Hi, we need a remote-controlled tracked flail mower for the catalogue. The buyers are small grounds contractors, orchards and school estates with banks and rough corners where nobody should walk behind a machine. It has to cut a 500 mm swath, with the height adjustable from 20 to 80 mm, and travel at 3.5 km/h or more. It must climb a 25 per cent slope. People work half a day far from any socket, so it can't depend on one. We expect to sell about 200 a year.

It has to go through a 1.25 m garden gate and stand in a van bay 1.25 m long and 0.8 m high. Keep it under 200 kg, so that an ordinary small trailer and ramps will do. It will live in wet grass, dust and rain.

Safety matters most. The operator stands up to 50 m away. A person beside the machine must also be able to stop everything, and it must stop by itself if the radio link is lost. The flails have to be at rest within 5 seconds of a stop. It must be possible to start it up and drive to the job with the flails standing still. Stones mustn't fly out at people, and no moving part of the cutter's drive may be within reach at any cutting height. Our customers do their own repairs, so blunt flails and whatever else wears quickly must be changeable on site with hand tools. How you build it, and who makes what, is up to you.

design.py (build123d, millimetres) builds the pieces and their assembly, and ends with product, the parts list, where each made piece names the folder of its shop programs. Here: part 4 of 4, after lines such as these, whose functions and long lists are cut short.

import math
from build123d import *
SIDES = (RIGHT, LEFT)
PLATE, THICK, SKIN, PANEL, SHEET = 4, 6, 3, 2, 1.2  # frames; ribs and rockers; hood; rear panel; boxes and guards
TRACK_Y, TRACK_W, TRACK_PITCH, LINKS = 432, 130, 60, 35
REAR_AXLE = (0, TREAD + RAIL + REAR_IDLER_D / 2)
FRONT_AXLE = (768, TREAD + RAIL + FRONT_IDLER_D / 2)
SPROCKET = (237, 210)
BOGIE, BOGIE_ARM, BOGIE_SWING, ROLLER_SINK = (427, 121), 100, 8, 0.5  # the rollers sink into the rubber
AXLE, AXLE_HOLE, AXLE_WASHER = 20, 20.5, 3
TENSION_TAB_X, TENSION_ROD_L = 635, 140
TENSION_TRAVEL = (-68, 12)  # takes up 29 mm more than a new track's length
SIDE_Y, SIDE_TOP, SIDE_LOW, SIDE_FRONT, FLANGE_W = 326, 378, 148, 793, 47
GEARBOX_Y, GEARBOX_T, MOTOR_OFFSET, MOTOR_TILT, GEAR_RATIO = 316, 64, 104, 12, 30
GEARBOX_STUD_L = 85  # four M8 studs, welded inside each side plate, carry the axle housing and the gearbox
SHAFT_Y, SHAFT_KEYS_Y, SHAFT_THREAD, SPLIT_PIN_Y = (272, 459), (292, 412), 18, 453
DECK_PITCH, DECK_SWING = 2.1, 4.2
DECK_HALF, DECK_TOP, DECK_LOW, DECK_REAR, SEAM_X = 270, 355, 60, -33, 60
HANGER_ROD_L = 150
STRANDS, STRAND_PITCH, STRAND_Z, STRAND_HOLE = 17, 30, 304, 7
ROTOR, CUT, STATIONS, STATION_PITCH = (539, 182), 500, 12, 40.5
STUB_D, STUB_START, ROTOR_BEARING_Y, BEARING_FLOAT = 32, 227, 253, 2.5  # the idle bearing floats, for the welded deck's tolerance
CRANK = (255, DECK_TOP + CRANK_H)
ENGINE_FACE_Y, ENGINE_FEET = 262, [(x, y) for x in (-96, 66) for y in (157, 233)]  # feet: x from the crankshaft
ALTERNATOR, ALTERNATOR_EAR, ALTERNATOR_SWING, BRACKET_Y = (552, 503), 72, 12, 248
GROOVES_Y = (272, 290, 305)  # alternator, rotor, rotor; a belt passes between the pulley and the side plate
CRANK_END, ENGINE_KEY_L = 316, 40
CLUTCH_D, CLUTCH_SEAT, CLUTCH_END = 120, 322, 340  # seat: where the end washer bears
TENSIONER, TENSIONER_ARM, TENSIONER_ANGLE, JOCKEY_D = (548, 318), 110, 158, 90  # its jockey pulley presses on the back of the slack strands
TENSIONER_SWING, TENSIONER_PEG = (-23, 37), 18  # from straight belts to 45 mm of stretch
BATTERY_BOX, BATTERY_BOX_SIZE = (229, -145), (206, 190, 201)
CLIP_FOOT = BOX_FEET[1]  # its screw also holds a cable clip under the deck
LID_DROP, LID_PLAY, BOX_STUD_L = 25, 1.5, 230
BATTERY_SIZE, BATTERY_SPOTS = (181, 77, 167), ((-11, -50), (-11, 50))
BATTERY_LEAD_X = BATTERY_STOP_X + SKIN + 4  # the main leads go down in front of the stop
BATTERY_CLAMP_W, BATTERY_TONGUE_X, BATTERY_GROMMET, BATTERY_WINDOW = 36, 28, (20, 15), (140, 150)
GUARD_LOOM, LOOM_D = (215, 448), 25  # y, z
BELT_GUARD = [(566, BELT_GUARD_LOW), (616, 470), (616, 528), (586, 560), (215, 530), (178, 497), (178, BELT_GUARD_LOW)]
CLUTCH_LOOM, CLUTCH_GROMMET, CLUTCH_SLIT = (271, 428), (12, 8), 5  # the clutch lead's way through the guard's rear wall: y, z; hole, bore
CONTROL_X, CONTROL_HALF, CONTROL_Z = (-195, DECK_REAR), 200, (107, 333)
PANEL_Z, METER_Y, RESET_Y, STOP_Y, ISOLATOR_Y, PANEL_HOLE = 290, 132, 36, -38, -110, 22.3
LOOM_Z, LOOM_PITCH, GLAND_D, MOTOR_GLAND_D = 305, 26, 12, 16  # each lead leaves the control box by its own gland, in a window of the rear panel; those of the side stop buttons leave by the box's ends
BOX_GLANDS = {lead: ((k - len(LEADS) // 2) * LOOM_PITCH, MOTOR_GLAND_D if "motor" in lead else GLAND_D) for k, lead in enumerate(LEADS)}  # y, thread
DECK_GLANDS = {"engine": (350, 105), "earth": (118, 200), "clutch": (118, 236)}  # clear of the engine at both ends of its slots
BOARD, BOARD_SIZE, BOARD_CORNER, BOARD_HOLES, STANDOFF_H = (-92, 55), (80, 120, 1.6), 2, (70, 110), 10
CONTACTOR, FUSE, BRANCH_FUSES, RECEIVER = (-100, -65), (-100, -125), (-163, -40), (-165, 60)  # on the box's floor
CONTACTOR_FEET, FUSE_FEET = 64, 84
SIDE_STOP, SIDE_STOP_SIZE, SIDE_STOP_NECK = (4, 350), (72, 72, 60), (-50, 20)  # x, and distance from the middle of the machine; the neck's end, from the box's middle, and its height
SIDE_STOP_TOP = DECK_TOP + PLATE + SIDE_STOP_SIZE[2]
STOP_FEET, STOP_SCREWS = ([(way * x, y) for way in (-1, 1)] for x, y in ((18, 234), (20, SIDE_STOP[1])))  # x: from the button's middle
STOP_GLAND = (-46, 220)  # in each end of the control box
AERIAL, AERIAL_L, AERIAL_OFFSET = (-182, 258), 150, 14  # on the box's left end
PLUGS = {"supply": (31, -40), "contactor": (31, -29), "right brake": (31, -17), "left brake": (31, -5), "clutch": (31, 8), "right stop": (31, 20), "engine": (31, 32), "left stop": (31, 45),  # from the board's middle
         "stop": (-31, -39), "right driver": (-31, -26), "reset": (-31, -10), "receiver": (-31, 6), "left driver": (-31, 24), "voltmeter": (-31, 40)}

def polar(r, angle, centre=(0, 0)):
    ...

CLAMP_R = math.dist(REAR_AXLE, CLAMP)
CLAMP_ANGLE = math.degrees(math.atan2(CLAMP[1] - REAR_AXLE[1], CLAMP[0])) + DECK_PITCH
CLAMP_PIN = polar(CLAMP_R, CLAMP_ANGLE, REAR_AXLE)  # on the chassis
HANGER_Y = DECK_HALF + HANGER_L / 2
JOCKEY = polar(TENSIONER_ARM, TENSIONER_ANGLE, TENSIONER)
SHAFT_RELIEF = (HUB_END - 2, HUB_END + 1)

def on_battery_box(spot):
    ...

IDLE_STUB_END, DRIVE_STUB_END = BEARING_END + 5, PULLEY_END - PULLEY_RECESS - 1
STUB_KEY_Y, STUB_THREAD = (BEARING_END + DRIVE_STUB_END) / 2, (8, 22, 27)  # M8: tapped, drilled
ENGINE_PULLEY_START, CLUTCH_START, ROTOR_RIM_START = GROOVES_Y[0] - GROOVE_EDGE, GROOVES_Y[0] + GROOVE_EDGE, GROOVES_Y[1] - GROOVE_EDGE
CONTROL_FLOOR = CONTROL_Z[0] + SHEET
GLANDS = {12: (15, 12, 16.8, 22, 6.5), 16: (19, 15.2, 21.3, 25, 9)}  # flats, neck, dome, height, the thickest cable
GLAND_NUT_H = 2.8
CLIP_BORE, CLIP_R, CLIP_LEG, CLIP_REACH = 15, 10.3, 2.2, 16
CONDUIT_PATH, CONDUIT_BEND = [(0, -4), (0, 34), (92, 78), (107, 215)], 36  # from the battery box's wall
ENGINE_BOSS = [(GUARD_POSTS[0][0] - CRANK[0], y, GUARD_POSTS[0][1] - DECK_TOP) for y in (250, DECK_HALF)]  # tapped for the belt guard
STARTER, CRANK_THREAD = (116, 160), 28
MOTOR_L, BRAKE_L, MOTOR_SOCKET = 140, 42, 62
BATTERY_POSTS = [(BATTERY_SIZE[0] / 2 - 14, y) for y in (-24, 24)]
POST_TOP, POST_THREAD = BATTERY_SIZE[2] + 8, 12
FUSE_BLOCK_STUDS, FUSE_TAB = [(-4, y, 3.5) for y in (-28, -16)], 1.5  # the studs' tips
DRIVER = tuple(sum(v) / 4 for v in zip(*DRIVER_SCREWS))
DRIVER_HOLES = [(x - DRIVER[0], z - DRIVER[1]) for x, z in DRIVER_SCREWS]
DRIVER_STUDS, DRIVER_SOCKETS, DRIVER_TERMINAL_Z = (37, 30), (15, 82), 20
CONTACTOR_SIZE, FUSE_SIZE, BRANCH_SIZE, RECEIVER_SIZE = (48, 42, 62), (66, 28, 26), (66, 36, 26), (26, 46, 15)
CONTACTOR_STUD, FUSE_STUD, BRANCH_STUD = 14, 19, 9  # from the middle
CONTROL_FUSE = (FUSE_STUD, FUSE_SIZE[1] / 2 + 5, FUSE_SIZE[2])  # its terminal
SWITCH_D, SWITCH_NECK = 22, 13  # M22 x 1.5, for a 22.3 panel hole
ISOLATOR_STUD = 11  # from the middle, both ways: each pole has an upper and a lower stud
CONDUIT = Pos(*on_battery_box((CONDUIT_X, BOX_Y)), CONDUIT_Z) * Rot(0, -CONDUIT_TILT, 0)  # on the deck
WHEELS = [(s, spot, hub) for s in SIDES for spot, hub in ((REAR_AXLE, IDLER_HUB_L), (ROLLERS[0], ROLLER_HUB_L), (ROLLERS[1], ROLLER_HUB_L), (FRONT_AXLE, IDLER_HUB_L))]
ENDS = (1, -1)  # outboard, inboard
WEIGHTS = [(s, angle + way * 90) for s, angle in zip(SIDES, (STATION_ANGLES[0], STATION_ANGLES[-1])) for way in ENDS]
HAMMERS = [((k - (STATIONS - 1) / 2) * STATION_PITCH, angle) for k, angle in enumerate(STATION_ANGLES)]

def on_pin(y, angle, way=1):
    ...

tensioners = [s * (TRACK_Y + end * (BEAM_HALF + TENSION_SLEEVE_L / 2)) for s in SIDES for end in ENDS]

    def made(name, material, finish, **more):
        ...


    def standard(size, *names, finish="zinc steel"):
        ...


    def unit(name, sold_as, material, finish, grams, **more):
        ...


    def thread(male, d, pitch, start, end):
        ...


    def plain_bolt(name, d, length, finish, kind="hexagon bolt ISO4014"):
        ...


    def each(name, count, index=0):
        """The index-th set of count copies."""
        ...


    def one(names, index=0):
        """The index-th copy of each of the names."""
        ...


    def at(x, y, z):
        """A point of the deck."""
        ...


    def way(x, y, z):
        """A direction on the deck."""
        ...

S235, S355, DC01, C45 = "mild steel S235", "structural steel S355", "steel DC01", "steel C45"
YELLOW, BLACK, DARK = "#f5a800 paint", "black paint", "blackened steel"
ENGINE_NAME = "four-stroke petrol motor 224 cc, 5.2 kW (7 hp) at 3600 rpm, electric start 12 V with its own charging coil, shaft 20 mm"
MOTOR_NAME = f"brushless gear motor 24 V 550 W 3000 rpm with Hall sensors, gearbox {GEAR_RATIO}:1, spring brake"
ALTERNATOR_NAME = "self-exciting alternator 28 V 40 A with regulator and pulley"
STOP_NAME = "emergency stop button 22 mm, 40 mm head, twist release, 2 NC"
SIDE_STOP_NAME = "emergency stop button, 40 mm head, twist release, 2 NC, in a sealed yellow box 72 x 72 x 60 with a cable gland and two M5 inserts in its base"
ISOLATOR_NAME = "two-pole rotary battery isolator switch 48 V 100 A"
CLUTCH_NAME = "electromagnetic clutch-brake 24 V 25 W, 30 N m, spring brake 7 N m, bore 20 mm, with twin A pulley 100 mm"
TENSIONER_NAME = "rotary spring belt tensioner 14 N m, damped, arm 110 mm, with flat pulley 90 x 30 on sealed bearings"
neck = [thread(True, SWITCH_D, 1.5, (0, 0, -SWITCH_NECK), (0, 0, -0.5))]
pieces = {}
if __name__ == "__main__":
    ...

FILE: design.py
    for entry in [
        *[made(name, S235, YELLOW) for name in ("Side plate right", "Side plate left", "Cross member", "Track beam", "Beam tie", "Beam rib", "Tension tab", "Cheek right", "Cheek left", "Hood", "Rear panel",
                                                "Alternator bracket", "Pivot boss", "Axle housing", "Drive housing", "Idle housing")],
        *[made(name, S235, BLACK) for name in ("Idler hub", "Roller hub", "Rear idler disc", "Front idler disc", "Roller disc", "Rocker", "Guard post", "Case post", "Flap strip", "Battery clamp", "Battery stop", "Stop bracket")],
        *[made(name, S355, BLACK) for name in ("Sprocket", "Sprocket hub", "Rotor tube", "Rotor disc", "Idle stub", "Hammer lug", "Balance weight", "Skid")],
        made("Engine plate", S235, YELLOW, threads=[thread(False, GLAND_D, 1.5, (x, y, 0), (x, y, -PLATE)) for x, y in DECK_GLANDS.values()]),
        made("Drive stub", S355, BLACK, threads=[thread(False, 8, 1.25, (0, 0, DRIVE_STUB_END - STUB_START), (0, 0, DRIVE_STUB_END - STUB_START - STUB_THREAD[1]))]),
        *[made(name, DC01, BLACK) for name in ("Alternator hood", "Alternator grille", "Belt guard back", "Belt guard rim", "Belt guard face", "Battery floor", "Battery wall front", "Battery wall rear", "Battery lid",
                                               "Belt case rim", "Belt case side", "Belt case cover", "Control box wall", "Control box tray", "Control box ledge", "Control box lid")],
        *[made(name, S355, "zinc steel") for name in ("Idler tube", "Roller tube", "Bogie tube", "Axle tube")], made("End washer", S235, "zinc steel"),
        *[made(name, S355, DARK) for name in ("Wheel spacer", "Front spacer", "Tension sleeve", "Hanger eye", "Pivot sleeve")],
        made("Sprocket shaft", C45, DARK, threads=[thread(True, SHAFT_THREAD, 1.5, (0, 0, SHAFT_RELIEF[1] - GEARBOX_Y), (0, 0, SHAFT_Y[1] - GEARBOX_Y))]),
        made("Rocker bush", "phosphor bronze", "bronze"), made("Hammer", "alloy steel 42CrMo4", BLACK), made("Hammer bush", C45, DARK),
        made("Engine pulley", "aluminium 6061-T6", "aluminium"), made("Rotor pulley", "aluminium 6061-T6", "aluminium"),
        made("Flap", "rubber", "black rubber"),  # belting with a fabric ply
        made("Control board", "FR4", "green plastic"),

        *[unit(f"{place} bearing {ring} ring", f"{kind} 2RS C3, sealed and greased", "bearing steel 100Cr6", "steel", grams)
          for place, kind, weights in (("Wheel", "ball bearing 6004", (47, 22)), ("Axle", "ball bearing 6205", (88, 40)), ("Rotor", "self-aligning ball bearing 2205", (110, 50)))
          for ring, grams in zip(("outer", "inner"), weights)],
        standard("ISO7089 M20", "Bogie washer", "Roller washer", "Front axle washer", "Slot washer", "Rear axle washer", "Clamp washer"),
        standard("ISO7040 M20", "Bogie nut", "Roller nut", "Front axle nut", "Rear axle nut", "Clamp nut"),
        plain_bolt("Bogie bolt", AXLE, 200, DARK), plain_bolt("Roller bolt", AXLE, 200, DARK), plain_bolt("Front axle bolt", AXLE, 250, DARK), plain_bolt("Rear axle bolt", AXLE, 300, DARK),
        plain_bolt("Clamp bolt", AXLE, 100, DARK), plain_bolt("Hammer bolt", 10, 50, DARK, "short-threaded flail bolt"),
        standard(f"ROD M12x{TENSION_ROD_L}", "Tension screw", finish=DARK), standard(f"ROD M12x{HANGER_ROD_L}", "Height screw", finish=DARK), standard(f"ROD M10x{BOX_STUD_L}", "Lid stud"),
        standard("ISO4032 M12", "Tension nut", finish=DARK), standard("ISO7040 M12", "Height nut", finish=DARK), standard("ISO7089 M12", "Height washer"),
        standard("ISO7040 M10", "Hammer nut", "Battery nut", "Lid seat nut"), standard("ISO4032 M10", "Lid nut"), standard("ISO4032 M10", "Weld nut", finish="steel"), standard("ISO7089 M10", "Lid washer"),
        standard("ISO10642 M8x20", "Housing screw"), standard("ISO4017 M8x16", "Box bolt"), standard("ISO4017 M8x20", "End bolt", "Alternator bolt"),
        standard("ISO4017 M8x50", "Belt tensioner bolt"), standard("ISO4017 M8x60", "Case bolt"), standard("ISO7380 M8x20", "Skid screw"),
        standard("ISO4017 M8x35", "Engine bolt", "Clutch bolt"), standard("ISO4017 M8x90", "Post bolt"), standard("ISO7089 M8", "Engine washer", "Alternator washer"),
        standard("ISO7040 M8", "Gearbox nut", "Engine nut", "Box nut", "Skid nut"), standard("ISO4032 M8", "Housing nut", "Post nut", finish=YELLOW),
        standard("ISO4017 M5x10", "Terminal bolt"), standard("ISO4017 M6x20", "Flap bolt"), standard("ISO7380 M6x16", "Foot screw", "Bracket screw"), standard("ISO7040 M6", "Flap nut", "Foot nut", "Bracket nut"),
        standard("ISO7380 M5x12", "Guard screw", "Floor screw", "Side stop screw"), standard("ISO7380 M5x8", "Lid screw", "Driver screw"), standard("ISO7040 M5", "Guard nut"), standard("CLINCH M5", "Clinch nut"),
        standard(f"GLAND M{GLAND_D}", "Cable gland", "Lead gland", "Stop gland", finish="black plastic"), standard(f"GLAND M{MOTOR_GLAND_D}", "Motor gland", finish="black plastic"),
        *[unit(name, f"hex lock nut M{d}x1.5, {GLANDS[d][0]} across flats, {GLAND_NUT_H} high", "brass C360", "nickel", grams, threads=[thread(False, d, 1.5, (0, 0, 0), (0, 0, GLAND_NUT_H))])
          for name, d, grams in (("Lead gland nut", GLAND_D, 2), ("Aerial nut", GLAND_D, 2), ("Stop gland nut", GLAND_D, 2), ("Motor gland nut", MOTOR_GLAND_D, 2.6))],
        standard("ISO7045 M3x6", "Board screw"), standard(f"STANDOFF M3x{STANDOFF_H}", "Standoff"),
        unit("Gearbox stud", f"drawn-arc weld stud M8x{GEARBOX_STUD_L}, class 4.8", "mild steel", "steel", 28, threads=[thread(True, 8, 1.25, (0, 0, -8), (0, 0, -GEARBOX_STUD_L))]),
        unit("Sprocket washer", "plain washer 19 x 34 x 3", "mild steel", DARK, 14),
        unit("Castle nut", "castle nut DIN 937 M18x1.5", "mild steel", "zinc steel", 36, threads=[thread(False, SHAFT_THREAD, 1.5, (0, 0, 0), (0, 0, 15))]),
        unit("Split pin", "split pin ISO1234 4 x 36", "mild steel", "zinc steel", 4),
        *[unit(name, "parallel key DIN6885 A 6 x 6 x 25, steel C45", C45, "bright steel", 6.7) for name in ("Shaft key", "Rotor key")],
        unit("Engine key", f"parallel key DIN6885 A 5 x 5 x {ENGINE_KEY_L}, steel C45", C45, "bright steel", 7.6),
        unit("Bore circlip", "bore circlip DIN 472 52 x 2, groove 55 x 2.15", "spring steel", "blackened spring steel", 8.768),
        unit("Shaft circlip", "shaft circlip DIN 471 25 x 1.2, groove 23.9 x 1.3", "spring steel", "blackened spring steel", 1.838),
        unit("Shaft seal", "rotary shaft seal 32 x 52 x 7, type A, nbr", "rubber", "black rubber", 19),
        unit("Pivot bush", "sintered bronze bush 25 x 32 x 20", "sintered bronze SINT-A50, oil-soaked", "bronze", 41),
        unit("Track", "rubber track belt 130 x 60 x 35 links, steel cords and cores", "rubber", "#26262a rubber", 6500, flexible=True),
        unit("Rotor belt", "V-belt A, 13 x 8, inside length 1130", "rubber", "black rubber", 122, flexible=True),
        unit("Alternator belt", "V-belt A, 13 x 8, inside length 838", "rubber", "black rubber", 91, flexible=True),
        unit("Curtain strand", "chain of a 4 mm quick link and a 40 mm ring", "mild steel", "zinc steel", 27),
        unit("Cable clip", "rubber-lined cable clamp for a 15 mm bundle, M6", "mild steel", "zinc steel", 13),
        unit("Lid seal", "self-adhesive EPDM foam tape 10 x 5, butted to a frame", "foam", "black rubber", 8),
        unit("Terminal boot", "push-on insulating boot for a 12 mm battery post", "rubber", "black rubber", 3, flexible=True),
        unit("Conduit", "corrugated conduit hose 21 x 16", "PP", "black plastic", 15, flexible=True),
        *[unit(name, f"rubber grommet for a {hole} mm hole", "rubber", "black rubber", 2, flexible=True) for name, hole in (("Battery grommet", BATTERY_GROMMET[0]), ("Guard grommet", LOOM_D), ("Clutch grommet", CLUTCH_GROMMET[0]))],

        unit("Engine block", ENGINE_NAME, "cast aluminium", "#55565a paint", 10600, threads=[thread(False, 8, 1.25, *ENGINE_BOSS)]),
        unit("Crankshaft", ENGINE_NAME, "forged steel", "steel", 230, threads=[thread(False, 8, 1.25, (0, 0, CRANK_END - ENGINE_PULLEY_START - CRANK_THREAD), (0, 0, CRANK_END - ENGINE_PULLEY_START))]),
        unit("Valve cover", ENGINE_NAME, "pressed steel", "zinc steel", 150), unit("Fan housing", ENGINE_NAME, "pressed steel", BLACK, 1300), unit("Fuel tank", ENGINE_NAME, "pressed steel", BLACK, 1000),
        unit("Air cleaner", ENGINE_NAME, "PP", "#222326 plastic", 300), unit("Air cleaner base", ENGINE_NAME, "PP", "#77797c plastic", 120), unit("Carburettor", ENGINE_NAME, "cast aluminium", BLACK, 400),
        unit("Silencer", ENGINE_NAME, "pressed steel", BLACK, 1300), unit("Key box", ENGINE_NAME, "PP", "black plastic", 250), unit("Ignition key", ENGINE_NAME, "steel", "chrome", 30),
        unit("Starter motor", ENGINE_NAME, "steel", "zinc steel", 1100),
        unit("Alternator", ALTERNATOR_NAME, "cast aluminium", "aluminium", 3400, threads=[thread(False, 8, 1.25, (0, s * ALTERNATOR_EAR, 0), (0, s * ALTERNATOR_EAR, -14)) for s in SIDES]),
        unit("Alternator pulley", ALTERNATOR_NAME, "steel", "zinc steel", 520),
        unit("Clutch pulley", CLUTCH_NAME, "steel", "zinc steel", 1950), unit("Clutch field", CLUTCH_NAME, "steel", "zinc steel", 850),
        unit("Belt tensioner case", TENSIONER_NAME, "cast aluminium", "aluminium", 340), unit("Belt tensioner arm", TENSIONER_NAME, "cast aluminium", "aluminium", 170),
        unit("Jockey pulley", TENSIONER_NAME, "steel", "zinc steel", 380),
        unit("Gearbox", MOTOR_NAME, "cast aluminium", "#8d8a82 paint", 2670), unit("Gearbox output", MOTOR_NAME, "steel", "steel", 230),
        unit("Track motor", MOTOR_NAME, "aluminium", "aluminium", 2800), unit("Motor brake", MOTOR_NAME, "steel", BLACK, 700),
        unit("Battery", "sealed lead-acid battery 12 V 18 Ah", "ABS", "dark grey plastic", 5200, threads=[thread(False, 5, 0.8, (x, y, POST_TOP - POST_THREAD), (x, y, POST_TOP)) for x, y in BATTERY_POSTS]),
        *[unit(name, f"battery-top fuse block 58 V with stud caps, and fuses of {fuses}", "PA6", "black plastic", 70) for name, fuses in (("Battery fuses", "100 A and 50 A"), ("Link fuses", "80 A and 100 A"))],
        unit("Motor driver", "brushless motor driver 24 V 30 A, 60 A peak", "aluminium", "aluminium", 480, threads=[thread(False, 5, 0.8, (x, y, 0), (x, y, 6)) for x, y in DRIVER_HOLES]),
        *[unit(name, sold_as, "PA6", "black plastic", grams, threads=[thread(False, 5, 0.8, (s * feet / 2, 0, 0), (s * feet / 2, 0, 10)) for s in SIDES])
          for name, sold_as, grams, feet in (("Contactor", "DC contactor 100 A, coil 24 V 5 W", 320, CONTACTOR_FEET), ("Main fuse", "fuse holder 32 V with an 80 A bolt-down fuse and a 5 A blade fuse", 100, FUSE_FEET),
                                             ("Driver fuses", "twin fuse holder 32 V with two 40 A bolt-down fuses", 90, FUSE_FEET))],
        unit("Aerial", "2.4 GHz whip aerial on a sealed M12 elbow, with its lead", "TPU", "black rubber", 30, threads=[thread(True, GLAND_D, 1.5, (0, 0, -8), (0, 0, 0))]),
        unit("Receiver", "radio receiver 2.4 GHz, 6 channels, serial output, 5 V", "ABS", "black plastic", 15),
        unit("Voltmeter", "snap-in battery voltmeter 24 V", "ABS", "#59604a plastic", 25),
        unit("Reset button", "panel push button 22 mm, 1 NO", "PA6", "black plastic", 25, threads=neck),
        unit("Stop button body", STOP_NAME, "PA6", "black plastic", 14, threads=neck), unit("Stop button head", STOP_NAME, "PA6", "red plastic", 14), unit("Stop button contacts", STOP_NAME, "PA6", "grey plastic", 28),
        unit("Side stop box", SIDE_STOP_NAME, "PA6", "#f5a800 plastic", 180, threads=[thread(False, 5, 0.8, (x, 0, 0), (x, 0, 10)) for x, _ in STOP_SCREWS]),
        unit("Side stop head", SIDE_STOP_NAME, "PA6", "red plastic", 14),
        unit("Isolator knob", ISOLATOR_NAME, "PA6", "black plastic", 35, threads=neck), unit("Isolator contacts", ISOLATOR_NAME, "PA6", "black plastic", 170),
        unit("Switch nut", "fixing ring nut M22x1.5", "PA6", "grey plastic", 4, threads=[thread(False, SWITCH_D, 1.5, (0, 0, 0), (0, 0, 6))]),
    ]:
        pieces.update(entry)

    X, Y, Z, BACK, RIGHTWARD, DOWN = [1, 0, 0], [0, 1, 0], [0, 0, 1], [-1, 0, 0], [0, -1, 0], [0, 0, -1]
    ABOVE, BELOW, AHEAD, BEHIND = way(0, 0, 1), way(0, 0, -1), way(1, 0, 0), way(-1, 0, 0)
    ENGINE_PARTS = one("Engine block, Valve cover, Fan housing, Fuel tank, Air cleaner, Air cleaner base, Carburettor, Silencer, Key box, Ignition key, Starter motor")
    SIDE_NAMES, WHEEL_NAMES = ("right", "left"), ("rear idler", "rear roller", "front roller", "front idler")
    ROD_PITCH, HANGER_TRAVEL = 1.75, (-56, 53)

    def put(copies, come_from=None, travel=None, **more):
        return {"put": [copies] if isinstance(copies, str) else copies, **({"from": come_from, "travel": travel} if come_from else {}), **more}

    def hinge(name, on, spot, axis=Y, **more):
        return {"name": name, "type": "hinge", "on": on, "moves": name, "at": spot, "axis": axis, **more}

    def slide(name, on, spot, axis, travel, **more):
        return {"name": name, "type": "slide", "on": on, "moves": name, "at": spot, "axis": axis, "range": list(travel), **more}

    def turns(mm):
        return round(360 * mm / ROD_PITCH)

    def screw(name, on, spot, axis, travel, after):
        """A nut that makes room for a travel."""
        return {"name": name, "type": "screw", "on": on, "moves": name, "at": spot, "axis": axis, "pitch": ROD_PITCH, "range": [turns(-end) for end in travel[::-1]], "after": after}

    def height(angle):
        """The deck at an angle, with the height nuts that carry it there."""
        rise = polar(CLAMP_R, CLAMP_ANGLE + angle, REAR_AXLE)[1] - CLAMP_PIN[1]
        return {"deck": angle, **{f"{side} height nut": turns(0.02 - rise) for side in SIDE_NAMES}}

    def bearing(name, index):
        return one(f"{name} bearing outer ring, {name} bearing inner ring", index)

    # The engine and the alternator are set in their slots and bolted tight
    bodies = {"chassis": [], "deck": [
        *one("Cheek right, Cheek left"), *each("Pivot boss", 2), *each("Pivot bush", 2), *each("Clamp bolt", 2), *each("Clamp washer", 2), *each("Clamp nut", 2), *each("Curtain strand", STRANDS),
        *one("Hood, Engine plate, Rear panel, Alternator bracket, Flap, Flap strip, Alternator belt, Alternator, Alternator hood, Alternator grille, Belt guard back, Belt guard rim, Belt guard face"),
        *one("Idle housing, Drive housing, Bore circlip, Clutch field, Belt tensioner case, Belt tensioner bolt, Belt case rim, Belt case side, Belt case cover, Battery fuses, Link fuses, Cable clip"),
        *one("Battery floor, Battery wall front, Battery wall rear, Battery stop, Weld nut, Lid stud, Battery clamp, Battery nut, Lid seat nut, Battery lid, Lid washer, Lid nut, Battery grommet, Guard grommet, Clutch grommet, Conduit"),
        *one("Control box wall, Control box tray, Control box ledge, Control box lid, Lid seal, Aerial, Aerial nut, Control board, Contactor, Main fuse, Driver fuses, Receiver, Voltmeter, Reset button"),
        *one("Stop button body, Stop button contacts, Isolator knob, Isolator contacts"), *ENGINE_PARTS,
        *[copy for count, names in (
            (2, "Rotor bearing outer ring, Rotor belt, Alternator washer, Alternator bolt, Guard post, Post bolt, Battery, Motor driver, Skid, Motor gland, Motor gland nut, Stop bracket, Side stop box, Stop gland, Stop gland nut"), (3, "Cable gland, Switch nut"),
            (4, "Flap bolt, Flap nut, Engine washer, Engine bolt, Engine nut, Guard screw, Guard nut, Foot screw, Foot nut, Box bolt, Box nut, Clinch nut, Lid screw, Standoff, Board screw, Terminal bolt"),
            (4, "Terminal boot, Skid screw, Skid nut, Case post, Case bolt, Bracket screw, Bracket nut, Side stop screw"), (6, "Floor screw, Post nut"), (8, "Housing screw, Housing nut, Driver screw"), (9, "Lead gland, Lead gland nut"))
          for name in names.split(", ") for copy in each(name, count)]],
        "crankshaft": [*one("Crankshaft, Engine key, Engine pulley, Clutch pulley, Clutch bolt"), "End washer-2"],
        "alternator": ["Alternator pulley-1"], "stop button": ["Stop button head-1"], "belt tensioner": ["Belt tensioner arm-1"], "jockey": ["Jockey pulley-1"],
        "rotor": [*one("Rotor tube, Idle stub, Drive stub, Shaft circlip, Rotor key, Rotor pulley, End washer, End bolt"), *each("Rotor disc", 2), *each("Rotor bearing inner ring", 2), *each("Balance weight", 4),
                  *each("Hammer lug", 2 * STATIONS), *each("Hammer bush", STATIONS), *each("Hammer bolt", STATIONS), *each("Hammer nut", STATIONS)],
        **{f"hammer {k + 1}": one("Hammer", k) for k in range(STATIONS)}}
    joints = [
        hinge("deck", "chassis", [REAR_AXLE[0], 0, REAR_AXLE[1]], [0, -1, 0], range=[-DECK_SWING, DECK_SWING], holds_by=["Clamp washer-1", "Side plate right-1"],
              after={f"{side} height nut": turns(-HANGER_TRAVEL[0]) for side in SIDE_NAMES}),
        hinge("crankshaft", "deck", at(CRANK[0], ENGINE_FACE_Y, CRANK[1])), hinge("rotor", "deck", at(ROTOR[0], 0, ROTOR[1])), hinge("alternator", "deck", at(ALTERNATOR[0], BRACKET_Y, ALTERNATOR[1])),
        slide("stop button", "deck", at(CONTROL_X[0], STOP_Y, PANEL_Z), AHEAD, (0, 5), holds_by=["Stop button head-1", "Stop button body-1"]),
        hinge("belt tensioner", "deck", at(TENSIONER[0], DECK_HALF, TENSIONER[1]), [0, -1, 0], range=list(TENSIONER_SWING), holds_by="load"),  # its spring turns it until the jockey pulley bears on the belts
        hinge("jockey", "belt tensioner", at(JOCKEY[0], GROOVES_Y[1], JOCKEY[1])),
        *[hinge(f"hammer {k + 1}", "rotor", list(on_pin(y, angle).position), slack=True) for k, (y, angle) in enumerate(HAMMERS)]]
    couples = [{"follows": "rotor", "drive": "crankshaft", "between": ["Rotor pulley-1", "Clutch pulley-1"], "belt": "Rotor belt-1"},  # the second belt takes half the load
               {"follows": "jockey", "drive": "crankshaft", "between": ["Jockey pulley-1", "Clutch pulley-1"], "belt": "Rotor belt-1", "crossed": True},
               {"follows": "alternator", "drive": "crankshaft", "between": ["Alternator pulley-1", "Engine pulley-1"], "belt": "Alternator belt-1"}]
    stops = [{"joint": "deck", "at": end * DECK_SWING, "between": ["Clamp bolt-1", "Side plate right-1"]} for end in ENDS]
    stops += [{"joint": "belt tensioner", "at": end, "between": one("Belt tensioner arm, Belt tensioner case")} for end in TENSIONER_SWING]
    drives = [{"joint": "crankshaft", "by": ["Engine block-1", "Crankshaft-1"], "rated": 13.5, "peak": 15, "speed": 21600}]
    # The end, clutch, tensioner, alternator, case and post bolts, the lid stud, and the housing, driver, floor, side stop and board screws go in with threadlocker, which isn't listed as a join
    joins = [*[[a, b, "weld"] for a, b in (  # MIG fillets and butt seams; the control box is welded tight, the other boxes are stitched; the nuts are plain and unplated
        ("Hood-1", "Engine plate-1"), ("Rear panel-1", "Engine plate-1"), ("Alternator bracket-1", "Hood-1"), ("Idle stub-1", "Rotor disc-1"), ("Drive stub-1", "Rotor disc-2"),
        ("Alternator hood-1", "Alternator grille-1"), ("Alternator hood-1", "Belt guard back-1"), ("Belt guard rim-1", "Belt guard face-1"), ("Battery wall front-1", "Battery floor-1"), ("Battery wall rear-1", "Battery floor-1"),
        ("Battery wall front-1", "Battery wall rear-1"), ("Weld nut-1", "Battery floor-1"), ("Battery stop-1", "Battery floor-1"), ("Belt case side-1", "Belt case rim-1"),
        ("Control box wall-1", "Control box tray-1"), ("Control box ledge-1", "Control box wall-1"), ("Control box ledge-1", "Control box tray-1"))],
        *[[copy, "Cheek left-1", "weld"] for copy in each("Post nut", 6)], *[[copy, "Belt case rim-1", "weld"] for copy in each("Case post", 4)],
        *[[copy, f"Battery-{k // 2 + 1}", "clamp"] for k, copy in enumerate(each("Terminal boot", 4))],
        *[[copy, "Rotor tube-1", "weld"] for copy in each("Hammer lug", 2 * STATIONS) + each("Rotor disc", 2) + each("Balance weight", 4)],
        *[[copy, "Hood-1", "linked"] for copy in each("Curtain strand", STRANDS)],
        *[[copy, "Control box wall-1", "press"] for copy in each("Clinch nut", 4)], *[[copy, "Control box tray-1", "press"] for copy in each("Standoff", 4)],
        ["Rotor bearing inner ring-1", "Idle stub-1", "press"], ["Rotor bearing inner ring-2", "Drive stub-1", "press"],
        ["Receiver-1", "Control box tray-1", "glue"], ["Lid seal-1", "Control box lid-1", "glue"],  # self-adhesive tape
        ["Isolator contacts-1", "Isolator knob-1", "snap"],
        ["Voltmeter-1", "Control box wall-1", "snap"], ["Conduit-1", "Battery wall front-1", "snap"], ["Battery grommet-1", "Battery floor-1", "snap"],
        ["Guard grommet-1", "Alternator hood-1", "snap"], ["Clutch grommet-1", "Belt guard rim-1", "snap"], ["Shaft circlip-1", "Idle stub-1", "snap"], ["Bore circlip-1", "Drive housing-1", "snap"]]
    loops, frame_steps, running_gear, hanging = [], [], [], []

    for i, (s, side) in enumerate(zip(SIDES, SIDE_NAMES)):
        out, into = [0, s, 0], [0, -s, 0]
        plate, cheek_copy, (beam_copy, track_copy, sprocket_copy) = f"Side plate {side}-1", f"Cheek {side}-1", one("Track beam, Track, Sprocket", i)
        drive, bogie, tensioner = f"{side} sprocket", f"{side} bogie", f"{side} tensioner"
        tension_nuts = [f"{side} {place} tension nut" for place in ("outer", "inner")]

        def axis_at(spot):
            return [spot[0], s * TRACK_Y, spot[1]]

        joins += [*[[copy, other, "weld"] for copy in each("Beam rib", 3, i) for other in (plate, beam_copy)], *[[copy, beam_copy, "weld"] for copy in each("Tension tab", 2, i) + each("Cross member", 2) + one("Beam tie", i)],
                  *[[copy, plate, "weld"] for copy in each("Cross member", 2) + each("Gearbox stud", 4, i)], *[[copy, cheek_copy, "weld"] for copy in one("Hood, Engine plate, Rear panel") + one("Pivot boss", i) + each("Housing nut", 4, i)],
                  [*one("Sprocket, Sprocket hub", i), "weld"], [*one("Hanger eye, Height screw", i), "weld"],
                  *[[*one("Tension sleeve, Tension screw", 2 * i + k), "weld"] for k in (0, 1)],
                  [*one("Pivot bush, Pivot boss", i), "press"], [*one("Shaft seal, Axle housing", i), "press"],
                  *[[copy, f"Sprocket shaft-{i + 1}", "press"] for copy in each("Axle bearing inner ring", 2, i)]]
        bodies[drive] = [*one("Sprocket, Sprocket hub, Sprocket shaft, Axle tube, Sprocket washer, Castle nut, Split pin, Gearbox output", i), *each("Shaft key", 2, i), *each("Axle bearing inner ring", 2, i)]
        bodies[bogie] = [*each("Rocker", 2, i), *each("Roller washer", 4, i), *each("Roller bolt", 2, i), *each("Roller nut", 2, i)]
        bodies[tensioner] = [*each("Tension sleeve", 2, i), *each("Tension screw", 2, i), *each("Front axle washer", 2, i), *each("Slot washer", 2, i), *one("Front axle bolt, Front axle nut", i)]
        joints += [hinge(drive, "chassis", axis_at(SPROCKET)), hinge(bogie, "chassis", axis_at(BOGIE), range=[-BOGIE_SWING, BOGIE_SWING], holds_by="load"),
                   slide(tensioner, "chassis", axis_at(FRONT_AXLE), X, TENSION_TRAVEL, holds_by=[f"Tension sleeve-{2 * i + 1}", beam_copy],
                         after={name: turns(-TENSION_TRAVEL[0]) for name in tension_nuts})]
        drives.append({"joint": drive, "by": one("Gearbox, Gearbox output", i), "rated": 45, "peak": 80, "speed": 3000 * 6 / GEAR_RATIO, "brake": True})
        stops += [{"joint": bogie, "at": end * BOGIE_SWING, "between": [f"Wheel spacer-{6 * i + 4 - end}", beam_copy]} for end in ENDS]
        stops += [{"joint": tensioner, "at": end, "between": [f"Front axle bolt-{i + 1}", beam_copy]} for end in TENSION_TRAVEL]

        # The nuts bear on the tabs, and push the front axle out
        for k, name in enumerate(tension_nuts):
            bodies[name] = one("Tension nut", 2 * i + k)
            joints.append(screw(name, tensioner, [TENSION_TAB_X + THICK, tensioners[2 * i + k], FRONT_AXLE[1]], X, TENSION_TRAVEL, {tensioner: TENSION_TRAVEL[1]}))

        # The height nut turns on its washer, which follows the hanger along the slot in the flange
        seat, hanger, height_nut, spot = f"{side} height washer", f"{side} hanger", f"{side} height nut", [CLAMP_PIN[0], s * HANGER_Y, SIDE_TOP]
        bodies.update({seat: one("Height washer", i), hanger: one("Hanger eye, Height screw", i), height_nut: one("Height nut", i)})
        joints += [slide(seat, "chassis", spot, X, (-17, 13)), slide(hanger, seat, spot, Z, (-56, 54)), screw(height_nut, hanger, spot, Z, HANGER_TRAVEL, {"deck": DECK_SWING})]
        loops.append({"between": [hanger, "deck"], "at": [CLAMP_PIN[0], s * HANGER_Y, CLAMP_PIN[1]], "axis": Y})

        bodies[f"{side} stop button"] = one("Side stop head", i)
        joints.append(slide(f"{side} stop button", "deck", at(SIDE_STOP[0], s * SIDE_STOP[1], SIDE_STOP_TOP), BELOW, (0, 5), holds_by=one("Side stop head, Side stop box", i)))

        for j, name in enumerate(f"{side} {wheel}" for wheel in WHEEL_NAMES):
            w, roller = 4 * i + j, j in (1, 2)
            n = 2 * i + j // 2
            hub, tube = one("Roller hub, Roller tube" if roller else "Idler hub, Idler tube", n)
            discs = each("Roller disc", 2, n) if roller else one("Front idler disc" if j else "Rear idler disc", i)
            carrier = ("chassis", bogie, bogie, tensioner)[j]
            bodies[name] = [hub, *discs, *each("Wheel bearing outer ring", 2, w)]
            spacers = each("Front spacer", 2, i) if carrier == tensioner else each("Wheel spacer", 2, 3 * i + j)
            bodies[carrier] += [tube, *each("Wheel bearing inner ring", 2, w), *spacers]
            joints.append(hinge(name, carrier, axis_at(WHEELS[w][1])))
            joins += [*[[disc, hub, "weld"] for disc in discs], *[[ring, hub, "press"] for ring in each("Wheel bearing outer ring", 2, w)]]
            couples.append({"follows": name, "drive": drive, "between": [discs[0], sprocket_copy], "belt": track_copy})
            (hanging if j == 0 else running_gear).extend([
                {"group": name, "steps": [put(hub), *[put(disc, side_way, 50) for disc, side_way in zip(discs, (out, into))], put(bearing("Wheel", 2 * w), out, 20), put(tube, into, 90),
                                          put(bearing("Wheel", 2 * w + 1), into, 20)]},
                put("@" + name, DOWN, 150), put(spacers, DOWN, 100)])

        frame_steps += [put(each("Gearbox stud", 4, i), into, 30), put(beam_copy, out, 50), put(one("Beam tie", i), DOWN, 60), put(each("Beam rib", 3, i), Z, 240), put(each("Tension tab", 2, i), DOWN, 80)]
        outer, inner = 2 * i, 2 * i + 1
        running_gear += [
            put(one("Bogie tube", i), DOWN, 80), put(one("Rocker bush", outer), out, 20), put(one("Rocker bush", inner), DOWN, 80),
            put(one("Rocker", outer), out, 20), put(one("Rocker", inner), path=[[0, -10 * s, 0], [0, 0, -100]]),
            put(one("Bogie washer", outer) + each("Roller washer", 4, i)[::2], out, 20), put(one("Bogie washer", inner) + each("Roller washer", 4, i)[1::2], DOWN, 80),
            put(one("Bogie bolt", i), out, 210), put(each("Roller bolt", 2, i), into, 210), put(one("Bogie nut", i), into, 40), put(each("Roller nut", 2, i), out, 40),
            *[step for k in (outer, inner) for step in (
                {"group": f"tension screw {k + 1}", "steps": [put(one("Tension sleeve", k)), put(one("Tension screw", k), BACK, 10), put(one("Tension nut", k), BACK, 30)]},
                put(f"@tension screw {k + 1}", X, 180))],
            put(each("Front axle washer", 2, i) + each("Slot washer", 2, i), DOWN, 60), put(one("Front axle bolt", i), Y, 260), put(one("Front axle nut", i), RIGHTWARD, 40),

            # The sprocket dips into the beam, so it goes in first and the shaft is pushed through it
            {"group": drive, "steps": [put(one("Sprocket hub", i)), put(sprocket_copy, out, 20)]}, put("@" + drive, Z, 280),
            {"group": f"{side} axle", "steps": [put(one("Axle housing", i)), put(bearing("Axle", outer), into, 30), put(one("Axle tube", i), out, 70), put(bearing("Axle", inner), out, 30),
                                                put(one("Shaft seal", i), out, 15), put(one("Sprocket shaft", i), into, 150), put(each("Shaft key", 2, i), X, 20)]},
            put(f"@{side} axle", path=[[0, -185 * s, 0], [0, 0, 250]]), put(one("Sprocket washer", i), out, 30), put(one("Castle nut", i), out, 30), put(one("Split pin", i), path=[[45, 0, 0], [0, 100 * s, 0]]),
            put(one("Gearbox, Gearbox output, Track motor, Motor brake", i), path=[[0, -80 * s, 0], [0, 0, 250]]), put(each("Gearbox nut", 4, i), into, 20)]
        hanging += [
            put(each("Rear axle washer", 2, i), DOWN, 60), put(one("Rear axle bolt", i), out, 310), put(one("Rear axle nut", i), into, 50),
            {"group": hanger, "steps": [put(one("Hanger eye", i)), put(one("Height screw", i), Z, 10)]}, put("@" + hanger, path=[[0, 0, -110], [160, 0, 0]]),
            put(one("Clamp bolt", i), into, 105), put(one("Clamp washer", i), out, 45), put(one("Clamp nut", i), out, 45), put(one("Height washer", i), Z, 90), put(one("Height nut", i), Z, 90),
            put(track_copy, in_place="wound")]  # it is endless, and is worked over the wheels with the tensioner run back

    rotor_steps = [put("Rotor tube-1")]
    for i, (s, stub) in enumerate(zip(SIDES, one("Idle stub, Drive stub"))):
        rotor_steps += [{"group": f"rotor end {i + 1}", "steps": [put(stub), put(one("Rotor disc", i), [0, -s, 0], 25)]}, put(f"@rotor end {i + 1}", [0, s, 0], 40)]
    for k, (y, angle) in enumerate(HAMMERS):
        rotor_steps.append(put(each("Hammer lug", 2, k), way(polar(1, angle)[0], 0, polar(1, angle)[1]), 80))
    for k, (s, _) in enumerate(WEIGHTS):
        rotor_steps.append(put(one("Balance weight", k), [0, s, 0], 20))
    for k, (y, angle) in sorted(enumerate(HAMMERS), key=lambda station: abs(station[1][0])):
        s = math.copysign(1, y)
        rotor_steps += [{"group": f"hammer {k + 1}", "steps": [put(one("Hammer", k)), put(one("Hammer bush", k), Y, 30)]}, put(f"@hammer {k + 1}", way(polar(1, angle)[0], 0, polar(1, angle)[1]), 90),
                        put(one("Hammer bolt", k), [0, -s, 0], 52), put(one("Hammer nut", k), [0, s, 0], 15)]  # the heads face the middle, so every hammer is changed with the rotor in the deck

    control_box_steps = [
        put("Control box wall-1"), put("Control box tray-1", AHEAD, 170), put("Control box ledge-1", ABOVE, 10),
        put(each("Clinch nut", 2, 0), Y, 10), put(each("Clinch nut", 2, 1), RIGHTWARD, 10), put(each("Standoff", 4), BELOW, 15),
        put(each("Lead gland", 9) + each("Motor gland", 2), AHEAD, 12), put(each("Lead gland nut", 9) + each("Motor gland nut", 2), BEHIND, 12), put("Aerial-1", Y, 12), put("Aerial nut-1", RIGHTWARD, 12),
        put(each("Stop gland", 1, 0), RIGHTWARD, 12), put("Stop gland nut-1", path=[[0, 15, 0], way(-15, 0, 0), way(0, 0, 150)]),
        put(each("Stop gland", 1, 1), Y, 12), put("Stop gland nut-2", path=[[0, -15, 0], way(-15, 0, 0), way(0, 0, 150)]),  # in by the open top, past the ledge
        put("Motor driver-1", path=[[0, 20, 0], way(0, 0, 230)]), put(each("Driver screw", 4, 0), RIGHTWARD, 15), put("Motor driver-2", path=[[0, -20, 0], way(0, 0, 230)]), put(each("Driver screw", 4, 1), Y, 15),
        put("Control board-1", ABOVE, 230), put(each("Board screw", 4), ABOVE, 220), put(one("Contactor, Main fuse, Driver fuses, Receiver"), ABOVE, 230), put(each("Floor screw", 6), BELOW, 15),
        put("Voltmeter-1", BEHIND, 25), put("Reset button-1", BEHIND, 40), put(one("Stop button body, Stop button head"), BEHIND, 20), put("Isolator knob-1", BEHIND, 20),
        put(each("Switch nut", 3), AHEAD, 40), put("Stop button contacts-1", AHEAD, 20), put("Isolator contacts-1", AHEAD, 20)]

    deck_steps = [
        put("Hood-1"), put("Alternator bracket-1", ABOVE, 30), put("Engine plate-1", BEHIND, 30), put("Rear panel-1", BEHIND, 30),
        {"group": "right cheek", "steps": [put("Cheek right-1"), put(each("Housing nut", 4, 0), Y, 20)]}, put("@right cheek", RIGHTWARD, 30),
        {"group": "left cheek", "steps": [put("Cheek left-1"), put(each("Housing nut", 4, 1) + each("Post nut", 6), RIGHTWARD, 20)]}, put("@left cheek", Y, 30),
        put("Pivot boss-1", Y, 20), put("Pivot boss-2", RIGHTWARD, 20), put("Pivot bush-1", RIGHTWARD, 25), put("Pivot bush-2", Y, 25),
        put("Flap-1", BEHIND, 20), put("Flap strip-1", BEHIND, 20), put(each("Flap bolt", 4), AHEAD, 25), put(each("Flap nut", 4), BEHIND, 20),
        put(each("Cable gland", 3), ABOVE, 15), put([*ENGINE_PARTS, "Crankshaft-1"], ABOVE, 150), put(each("Engine washer", 4), BELOW, 20), put(each("Engine bolt", 4), BELOW, 40),
        put(each("Engine nut", 2, 0), path=[way(0, 0, 16), way(-250, 0, 0)]), put(each("Engine nut", 2, 1), path=[way(0, 0, 16), way(25, 0, 0), [0, 200, 0]]),
        put(one("Alternator, Alternator pulley"), RIGHTWARD, 50), put(each("Alternator washer", 2), Y, 20), put(each("Alternator bolt", 2), Y, 25),
        {"group": "alternator guard", "steps": [put("Alternator hood-1"), put("Alternator grille-1", RIGHTWARD, 30), put("Belt guard back-1", Y, 30), put("Guard grommet-1", BEHIND, 10)]},
        put("@alternator guard", path=[way(0, 0, 20), way(21, 0, 0), way(0, 0, 170)]), put(each("Guard screw", 4), ABOVE, 15), put(each("Guard nut", 4), BELOW, 15),
        {"group": "rotor", "steps": rotor_steps}, put("@rotor", BELOW, 290),
        {"group": "drive bearing", "steps": [put("Drive housing-1"), put(bearing("Rotor", 1), RIGHTWARD, 30), put("Bore circlip-1", RIGHTWARD, 15)]},
        put("@drive bearing", Y, 70), put(each("Housing screw", 4, 1), Y, 30),
        put(bearing("Rotor", 0), RIGHTWARD, 30), put("Shaft circlip-1", RIGHTWARD, 15), put("Idle housing-1", RIGHTWARD, 40), put(each("Housing screw", 4, 0), RIGHTWARD, 30),
        put("Rotor key-1", path=[way(4.5, 0, 0), [0, 40, 0]]), put("Engine key-1", AHEAD, 20), put(one("Rotor pulley, Engine pulley"), Y, 60), put("Alternator belt-1", in_place="wound"),
        put(one("Clutch pulley, Clutch field"), Y, 50), put(each("End washer", 2), Y, 25), put(one("End bolt, Clutch bolt"), Y, 55),
        put(one("Belt tensioner case, Belt tensioner arm, Jockey pulley"), Y, 20), put("Belt tensioner bolt-1", Y, 55),
        put(each("Rotor belt", 2), in_place="wound"),  # the belts are endless, and are slipped over the pulleys with the tensioner held back
        {"group": "belt case", "steps": [put("Belt case rim-1"), put(each("Case post", 4), Y, 50), put("Belt case side-1", Y, 20)]}, put("@belt case", Y, 80),
        put("Belt case cover-1", Y, 20), put(each("Case bolt", 4), Y, 65), put(each("Guard post", 2), Y, 80),
        {"group": "belt guard", "steps": [put("Belt guard face-1"), put("Belt guard rim-1", RIGHTWARD, 20), put("Clutch grommet-1", BEHIND, 10)]}, put("@belt guard", Y, 80), put(each("Post bolt", 2), Y, 95),
        {"group": "battery box", "steps": [put("Battery floor-1"), put(one("Weld nut, Battery stop"), ABOVE, 20), put("Battery wall front-1", ABOVE, 20), put("Battery wall rear-1", ABOVE, 210),
                                           put("Battery grommet-1", BELOW, 10), put("Lid stud-1", ABOVE, 210)]},
        put("@battery box", ABOVE, 50), put(each("Foot screw", 4), ABOVE, 20), put("Cable clip-1", BELOW, 20), put(each("Foot nut", 4), BELOW, 20),
        put("Conduit-1", in_place="threaded"),
        {"group": "control box", "steps": control_box_steps}, put("@control box", BEHIND, 30), put(each("Box bolt", 4), path=[way(22, 0, 0), way(0, 0, -300)]),
        put(each("Box nut", 4), path=[way(-15, 0, 0), way(0, 0, 200)]),
        *[step for i, side in enumerate(SIDE_NAMES) for step in (
            {"group": f"{side} stop", "steps": [put(one("Stop bracket", i)), put(one("Side stop box, Side stop head", i), ABOVE, 20), put(each("Side stop screw", 2, i), BELOW, 15)]},
            put(f"@{side} stop", ABOVE, 50), put(each("Bracket screw", 2, i), ABOVE, 20), put(each("Bracket nut", 2, i), BELOW, 20))],
        put("Pivot sleeve-1", RIGHTWARD, 30), put("Pivot sleeve-2", Y, 30)]

    order = [
        put(each("Cross member", 2)), put("Side plate right-1", RIGHTWARD, 40), put("Side plate left-1", Y, 40), *frame_steps, *running_gear,
        {"group": "deck", "steps": deck_steps}, put("@deck", Z, 400), *hanging,
        put(each("Skid", 2), BELOW, 120), put(each("Skid screw", 2, 0), Y, 22), put(each("Skid screw", 2, 1), RIGHTWARD, 22),
        *[put(each("Skid nut", 2, i), path=[[0, 25 * s, 0], [0, 0, -80]]) for i, s in enumerate(SIDES)],
        put(each("Curtain strand", STRANDS), in_place="opened"), put(each("Battery", 2), ABOVE, 240),
        put("Battery clamp-1", ABOVE, 90), put("Battery nut-1", ABOVE, 70), put(one("Battery fuses, Link fuses"), ABOVE, 50), put(each("Terminal bolt", 4), ABOVE, 50), put(each("Terminal boot", 4), ABOVE, 50),
        put("Lid seat nut-1", ABOVE, 50), put("Battery lid-1", ABOVE, 80), put("Lid washer-1", ABOVE, 40), put("Lid nut-1", ABOVE, 40),
        {"group": "control box lid", "steps": [put("Control box lid-1"), put("Lid seal-1", BELOW, 30)]},
        put("@control box lid", ABOVE, 40), put(each("Lid screw", 2, 0), RIGHTWARD, 15), put(each("Lid screw", 2, 1), Y, 15)]

    def cable(d, colour, *corners, chassis=0):
        """Straight runs between points of the deck (x, y, z) or (x, y, z, bend radius); the last `chassis` of them are points of the chassis."""
        carriers = ["deck"] * (len(corners) - chassis) + ["chassis"] * chassis
        points = [Vector(*(at(*p[:3]) if body == "deck" else p[:3])) for p, body in zip(corners, carriers)]
        ways = [(b - a).normalized() for a, b in zip(points, points[1:])]
        through = [(carriers[0], points[0], ways[0])]
        for corner, body, point, before, after in zip(corners[1:], carriers[1:], points[1:], ways, ways[1:]):
            reach = (corner[3] if len(corner) > 3 else 3.1 * d) * math.tan(math.radians(before.get_angle(after)) / 2)
            through += [(body, point - before * reach, before), (body, point + after * reach, after)]
        through.append((carriers[-1], points[-1], ways[-1]))
        return {"d": d, "finish": f"{colour} rubber", "through": [[body, [round(v, 2) for v in point], [round(v, 4) for v in heading]] for body, point, heading in through]}

    def in_conduit(across, up):
        return [(*(CONDUIT * Pos(x + across, y - 0.63 * across, up)).position, CONDUIT_BEND) for x, y in ((0, -32), *CONDUIT_PATH[1:3], (110, 242))]

    def from_plug(name, height):
        x, y = BOARD[0] + PLUGS[name][0], BOARD[1] + PLUGS[name][1]
        return (x, y, CONTROL_Z[0] + STANDOFF_H + BOARD_SIZE[2]), (x, y, height)

    # 24 V: two 12 V 18 Ah batteries in series, with a 100 A fuse in their link -> 100 A fuse on the plus post -> isolator -> 80 A fuse -> contactor (10 mm2)
    #   -> a 40 A fuse for each driver (6 mm2, 30 A, 60 A peak). A driver's upper studs are plus, its lower minus.
    #   Each driver feeds its track motor (3 x 4 mm2), reads its Hall sensors (5 cores), and takes speed and direction from the board (3 cores).
    #   The alternator (28 V, 40 A; 6 mm2) charges the batteries through a 50 A fuse on the plus post, and returns by the engine's earth lead.
    # Minus: from the battery's post to the isolator's second pole, and only from there to the drivers and, by the earth lead (10 mm2), to engine and frame.
    #   With the isolator off nothing has a way back to the batteries, and the key can't crank the engine.
    # 12 V: the first battery alone, 60 A for seconds -> 80 A fuse on its plus post -> the engine's starter solenoid (10 mm2), back by the earth lead.
    #   The engine's own charging coil puts back into that battery what a start has taken.
    # 24 V control: from behind the main fuse -> 5 A blade fuse -> the board's 3.5 A fuse (0.75 mm2) -> voltmeter, 5 V converter, and the three stop buttons, which the board's copper joins in series.
    # 24 V safe, 2.1 A: from the last stop button -> contactor coil (0.2 A), both track brakes (0.4 A each), flail clutch (1.05 A) and the run relay, each switched by the board.
    #   Without it, or with a lead broken, the drives are cut, the track brakes close, and the clutch lets go and brakes the flails: 0.042 kg m2 x 377 rad/s / 7 N m = 2.3 s.
    #   As a second way to stop, the relay earths the ignition. The engine lead (4 cores) carries that contact and the start relay's to the key box.
    # 5 V: the board's converter, 1 A -> controller, receiver and reset button. The aerial stands outside the box, and above it.
    # The board's plugs are keyed by series and pin count: JST VH for the 24 V feed and the stop buttons, XH for the switched outputs, PH for the 5 V signals.
    post_x, post_z = BATTERY_BOX[0] + BATTERY_SPOTS[0][0] + BATTERY_POSTS[0][0], DECK_TOP + SHEET + POST_TOP
    minus, middle, link, plus = (BATTERY_BOX[1] + spot[1] + post[1] for spot in BATTERY_SPOTS for post in BATTERY_POSTS)
    starter_stud, link_stud, main_stud, charge_stud = ((post_x + x, post + y, post_z + z) for post in (middle, plus) for x, y, z in FUSE_BLOCK_STUDS)
    down_x, down_y = on_battery_box((BATTERY_LEAD_X, 0))
    fuse_in, fuse_out = ((FUSE[0] + end * FUSE_STUD, FUSE[1]) for end in (-1, 1))
    contactor_out, contactor_in = ((CONTACTOR[0] + end * CONTACTOR_STUD, CONTACTOR[1]) for end in (-1, 1))
    branch_in, control_tap = (BRANCH_FUSES[0], BRANCH_FUSES[1] - FUSE_STUD), (FUSE[0] + CONTROL_FUSE[0], FUSE[1] + CONTROL_FUSE[1])
    fuse_z, contactor_z = CONTROL_FLOOR + FUSE_SIZE[2] + 10, CONTROL_FLOOR + CONTACTOR_SIZE[2] + 10
    driver_y, driver_top = CONTROL_HALF - SHEET - DRIVER_TERMINAL_Z, DRIVER[1] + DRIVER_SOCKETS[1]
    (driver_rear, low_stud, hall_x), (driver_front, high_stud, phase_x) = ((DRIVER[0] + s * DRIVER_STUDS[0], DRIVER[1] + s * DRIVER_STUDS[1], DRIVER[0] + s * DRIVER_SOCKETS[0]) for s in SIDES)
    (minus_pole, out_z), (plus_pole, in_z) = ((ISOLATOR_Y + s * ISOLATOR_STUD, PANEL_Z + s * ISOLATOR_STUD) for s in SIDES)
    isolator_x, under_deck = CONTROL_X[0] + 62, DECK_TOP - 33
    clutch_x, clutch_y, clutch_z = BELT_GUARD[-1][0] + 8, CLUTCH_LOOM[0] - 1.5, CLUTCH_LOOM[1]
    (motor_x, motor_z), (socket_x, socket_z) = (polar(-MOTOR_OFFSET - reach, -MOTOR_TILT, SPROCKET) for reach in (0, MOTOR_SOCKET))

    def in_clip(across, up):
        x, y = on_battery_box(CLIP_FOOT)
        return [(x + end * 50, y + CLIP_REACH + across, DECK_TOP - PLATE - CLIP_R + up) for end in (-1, 1)]

    def in_gland(lead, inside=-62, outside=10):
        return [(x, BOX_GLANDS[lead][0], LOOM_Z) for x in (inside, outside)]

    def up_through(lead, height):
        return [(*DECK_GLANDS[lead], z) for z in (under_deck, height)]

    def main_lead(lead, s, pole):
        """Down from the battery box, through the clip and into the control box, to the isolator."""
        return ((down_x, down_y + 3.5 * s, 400), (down_x, down_y + 3.5 * s, under_deck), *in_clip(3.4 * s, -2)[::-1], *in_gland(lead, outside=20)[::-1],
                (isolator_x + 25, pole, in_z), (isolator_x, pole, in_z))

    cables = [
        cable(6.5, "red", link_stud, (post_x + 30, *link_stud[1:]), (post_x + 30, link, post_z - 1), (post_x + 6, link, post_z - 1)),
        cable(6.5, "red", main_stud, (post_x + 22, *main_stud[1:]), *main_lead("plus", 1, plus_pole)),
        cable(6.5, "black", (post_x + 6, minus, post_z - 1), (post_x + 28, minus, post_z - 1), *main_lead("minus", -1, minus_pole)),
        cable(6.5, "red", (isolator_x, plus_pole, out_z), (-106, plus_pole, out_z), (*fuse_in, 200), (*fuse_in, fuse_z)),
        cable(6.5, "black", (isolator_x, minus_pole - 3, out_z), (-70, minus_pole - 3, out_z), (-54, -driver_y, low_stud + 3), (driver_front, -driver_y, low_stud + 3)),
        cable(6.5, "black", (isolator_x, minus_pole + 3.5, out_z), (-88, minus_pole + 3.5, out_z), (-88, 50, out_z), *in_gland("earth", -88), (70, DECK_GLANDS["earth"][1], under_deck),
              *up_through("earth", 398), (CRANK[0] - 72, DECK_GLANDS["earth"][1], 398)),
        cable(6.5, "red", (*fuse_out, fuse_z), (*fuse_out, 208), (*contactor_in, 208), (*contactor_in, contactor_z)),
        cable(6.5, "red", (*contactor_out, contactor_z), (*contactor_out, 208), (*branch_in, 208), (*branch_in, fuse_z)),
        cable(6, "black", (driver_rear, -driver_y, low_stud), (-184, -driver_y, low_stud), (-184, driver_y, low_stud), (driver_rear, driver_y, low_stud)),
        cable(5, "red", charge_stud, (post_x + 22, *charge_stud[1:]), *in_conduit(-3.5, 0), (425, GUARD_LOOM[0] - 3, GUARD_LOOM[1]), (465, GUARD_LOOM[0] - 3, GUARD_LOOM[1]),
              (465, BRACKET_Y - 70, ALTERNATOR[1] - 15), (ALTERNATOR[0] - 68, BRACKET_Y - 70, ALTERNATOR[1] - 15)),
        cable(6.5, "red", starter_stud, (post_x + 31, *starter_stud[1:]), (post_x + 31, -175, 398), *in_conduit(2.7, 0), (426, 203, 473), (401, 203, 473)),
        cable(5, "black", (CRANK[0] + 80, 238, 446), (380, 238, 446), (410, GUARD_LOOM[0] + 3, GUARD_LOOM[1]), (464, GUARD_LOOM[0] + 3, GUARD_LOOM[1]), (464, 210, ALTERNATOR[1]), (ALTERNATOR[0] - 60, 210, ALTERNATOR[1])),
        cable(2.5, "red", (*control_tap, CONTROL_FLOOR + CONTROL_FUSE[2]), (*control_tap, 150), (-56, control_tap[1], 150), *from_plug("supply", 145)[::-1]),
        cable(2.5, "black", (driver_front, -driver_y, low_stud - 3), (-56, -driver_y, low_stud - 3), *from_plug("supply", 160)[::-1]),
        cable(4, "grey", *from_plug("contactor", 170), (CONTACTOR[0], -5, 155), (CONTACTOR[0], CONTACTOR[1] + CONTACTOR_SIZE[1] / 2, 155)),
        cable(4, "grey", *from_plug("stop", 170), (-110, STOP_Y, PANEL_Z), (CONTROL_X[0] + 47, STOP_Y, PANEL_Z)),
        cable(4, "grey", *from_plug("reset", 260), (-135, RESET_Y, PANEL_Z), (CONTROL_X[0] + 36, RESET_Y, PANEL_Z)),
        cable(4, "grey", *from_plug("voltmeter", 250), (-150, METER_Y, PANEL_Z - 8), (CONTROL_X[0] + 20, METER_Y, PANEL_Z - 8)),
        cable(4, "grey", *from_plug("receiver", 150), (*RECEIVER, 150), (*RECEIVER, CONTROL_FLOOR + RECEIVER_SIZE[2])),
        cable(2.5, "black", (RECEIVER[0], RECEIVER[1] + RECEIVER_SIZE[1] / 2, CONTROL_FLOOR + 11), (RECEIVER[0], 110, CONTROL_FLOOR + 11), (-150, 125, AERIAL[1]), (AERIAL[0], 165, AERIAL[1]),
              (AERIAL[0], CONTROL_HALF - 8, AERIAL[1])),
        cable(6, "black", *from_plug("engine", 200), (-72, 0, 255), *in_gland("engine", -72), *in_clip(0, 3.9), *up_through("engine", 398), (390, 112, 404), (390, 112, DECK_TOP + 80)),
        cable(4, "grey", *from_plug("clutch", 160), (-82, BOX_GLANDS["clutch"][0], 200), *in_gland("clutch", -66), (70, DECK_GLANDS["clutch"][1], under_deck), *up_through("clutch", 395),
              (135, clutch_y, clutch_z), (clutch_x, clutch_y, clutch_z), (clutch_x, CLUTCH_END - 5, clutch_z), (201, CLUTCH_END - 5, 435))]  # it enters the belt guard by a grommet, and follows the rear wall
    for s, side in zip(SIDES, SIDE_NAMES):
        end_y, branch_out = s * (GEARBOX_Y - GEARBOX_T - MOTOR_L), (BRANCH_FUSES[0] + s * BRANCH_STUD, BRANCH_FUSES[1] + FUSE_STUD)
        cables += [
            cable(6, "red", (*branch_out, fuse_z), (*branch_out, high_stud), (-178, s * driver_y, high_stud), (driver_rear, s * driver_y, high_stud)),
            cable(4, "grey", *from_plug(f"{side} driver", 195), (DRIVER[0] - 25, s * 120, 195), (DRIVER[0] - 25, s * (CONTROL_HALF - SHEET - 36), 195)),
            cable(4, "grey", *from_plug(f"{side} stop", 130), (STOP_GLAND[0], BOARD[1] + PLUGS[f"{side} stop"][1], STOP_GLAND[1]), (STOP_GLAND[0], s * 240, STOP_GLAND[1]),
                  *[(SIDE_STOP[0] + SIDE_STOP_NECK[0] - run, s * SIDE_STOP[1], DECK_TOP + PLATE + SIDE_STOP_NECK[1]) for run in (29, 0)]),
            cable(9, "black", (phase_x, s * driver_y, driver_top), (phase_x, s * driver_y, 327), *in_gland(f"{side} motor", -92, 32),
                  (32, end_y + 9 * s, socket_z + 14), (socket_x + 1.7, end_y + 9 * s, socket_z + 8), chassis=2),
            cable(5, "grey", (hall_x, s * driver_y, driver_top), (hall_x, s * driver_y, 318), (hall_x + 10, BOX_GLANDS[f"{side} sensors"][0], 318), *in_gland(f"{side} sensors", -70, 14),
                  (14, end_y + 9 * s, socket_z), (socket_x - 1.7, end_y + 9 * s, socket_z - 8), chassis=2),
            cable(4, "grey", *from_plug(f"{side} brake", 200), (-64, BOX_GLANDS[f"{side} brake"][0], 262), *in_gland(f"{side} brake", -64),
                  (10, end_y - 20 * s, motor_z), (motor_x - 46, end_y - 20 * s, motor_z), chassis=2)]

    product = {
        "name": "FL-500 remote-controlled tracked flail mower", "yearly": 200,
        "pieces": pieces, "bodies": bodies, "joins": joins, "joints": joints, "stops": stops, "loops": loops, "couples": couples, "drives": drives, "cables": cables, "order": order,
        "followers": [{"joint": "belt tensioner", "between": ["Jockey pulley-1", "Rotor belt-1"], "toward": 1}],
        "rolls": {"along": X, "wheels": [[f"{side} sprocket", f"Sprocket-{i + 1}"] for i, side in enumerate(SIDE_NAMES)]},
        "show": [{"move": height(-2.5), "seconds": 1}, {"move": {"crankshaft": 720}, "seconds": 0.8, "steady": True},
                 {"move": {"crankshaft": 3240, "roll": 600}, "seconds": 2.4, "steady": True}, {"move": height(2), "seconds": 0.8}, {"move": {"crankshaft": 4320, "roll": 0}, "seconds": 1.2}],
        "spec": {"grams": 160000, "volts": 24, "size": [1120, 1126, 696],  # grams: the first estimate; the pieces add up to about 181 kg
                 "loads": [{"joint": "right sprocket", "newton_metres": 80}, {"joint": "left sprocket", "newton_metres": 80}, {"joint": "rotor", "newton_metres": 25}]},
    }
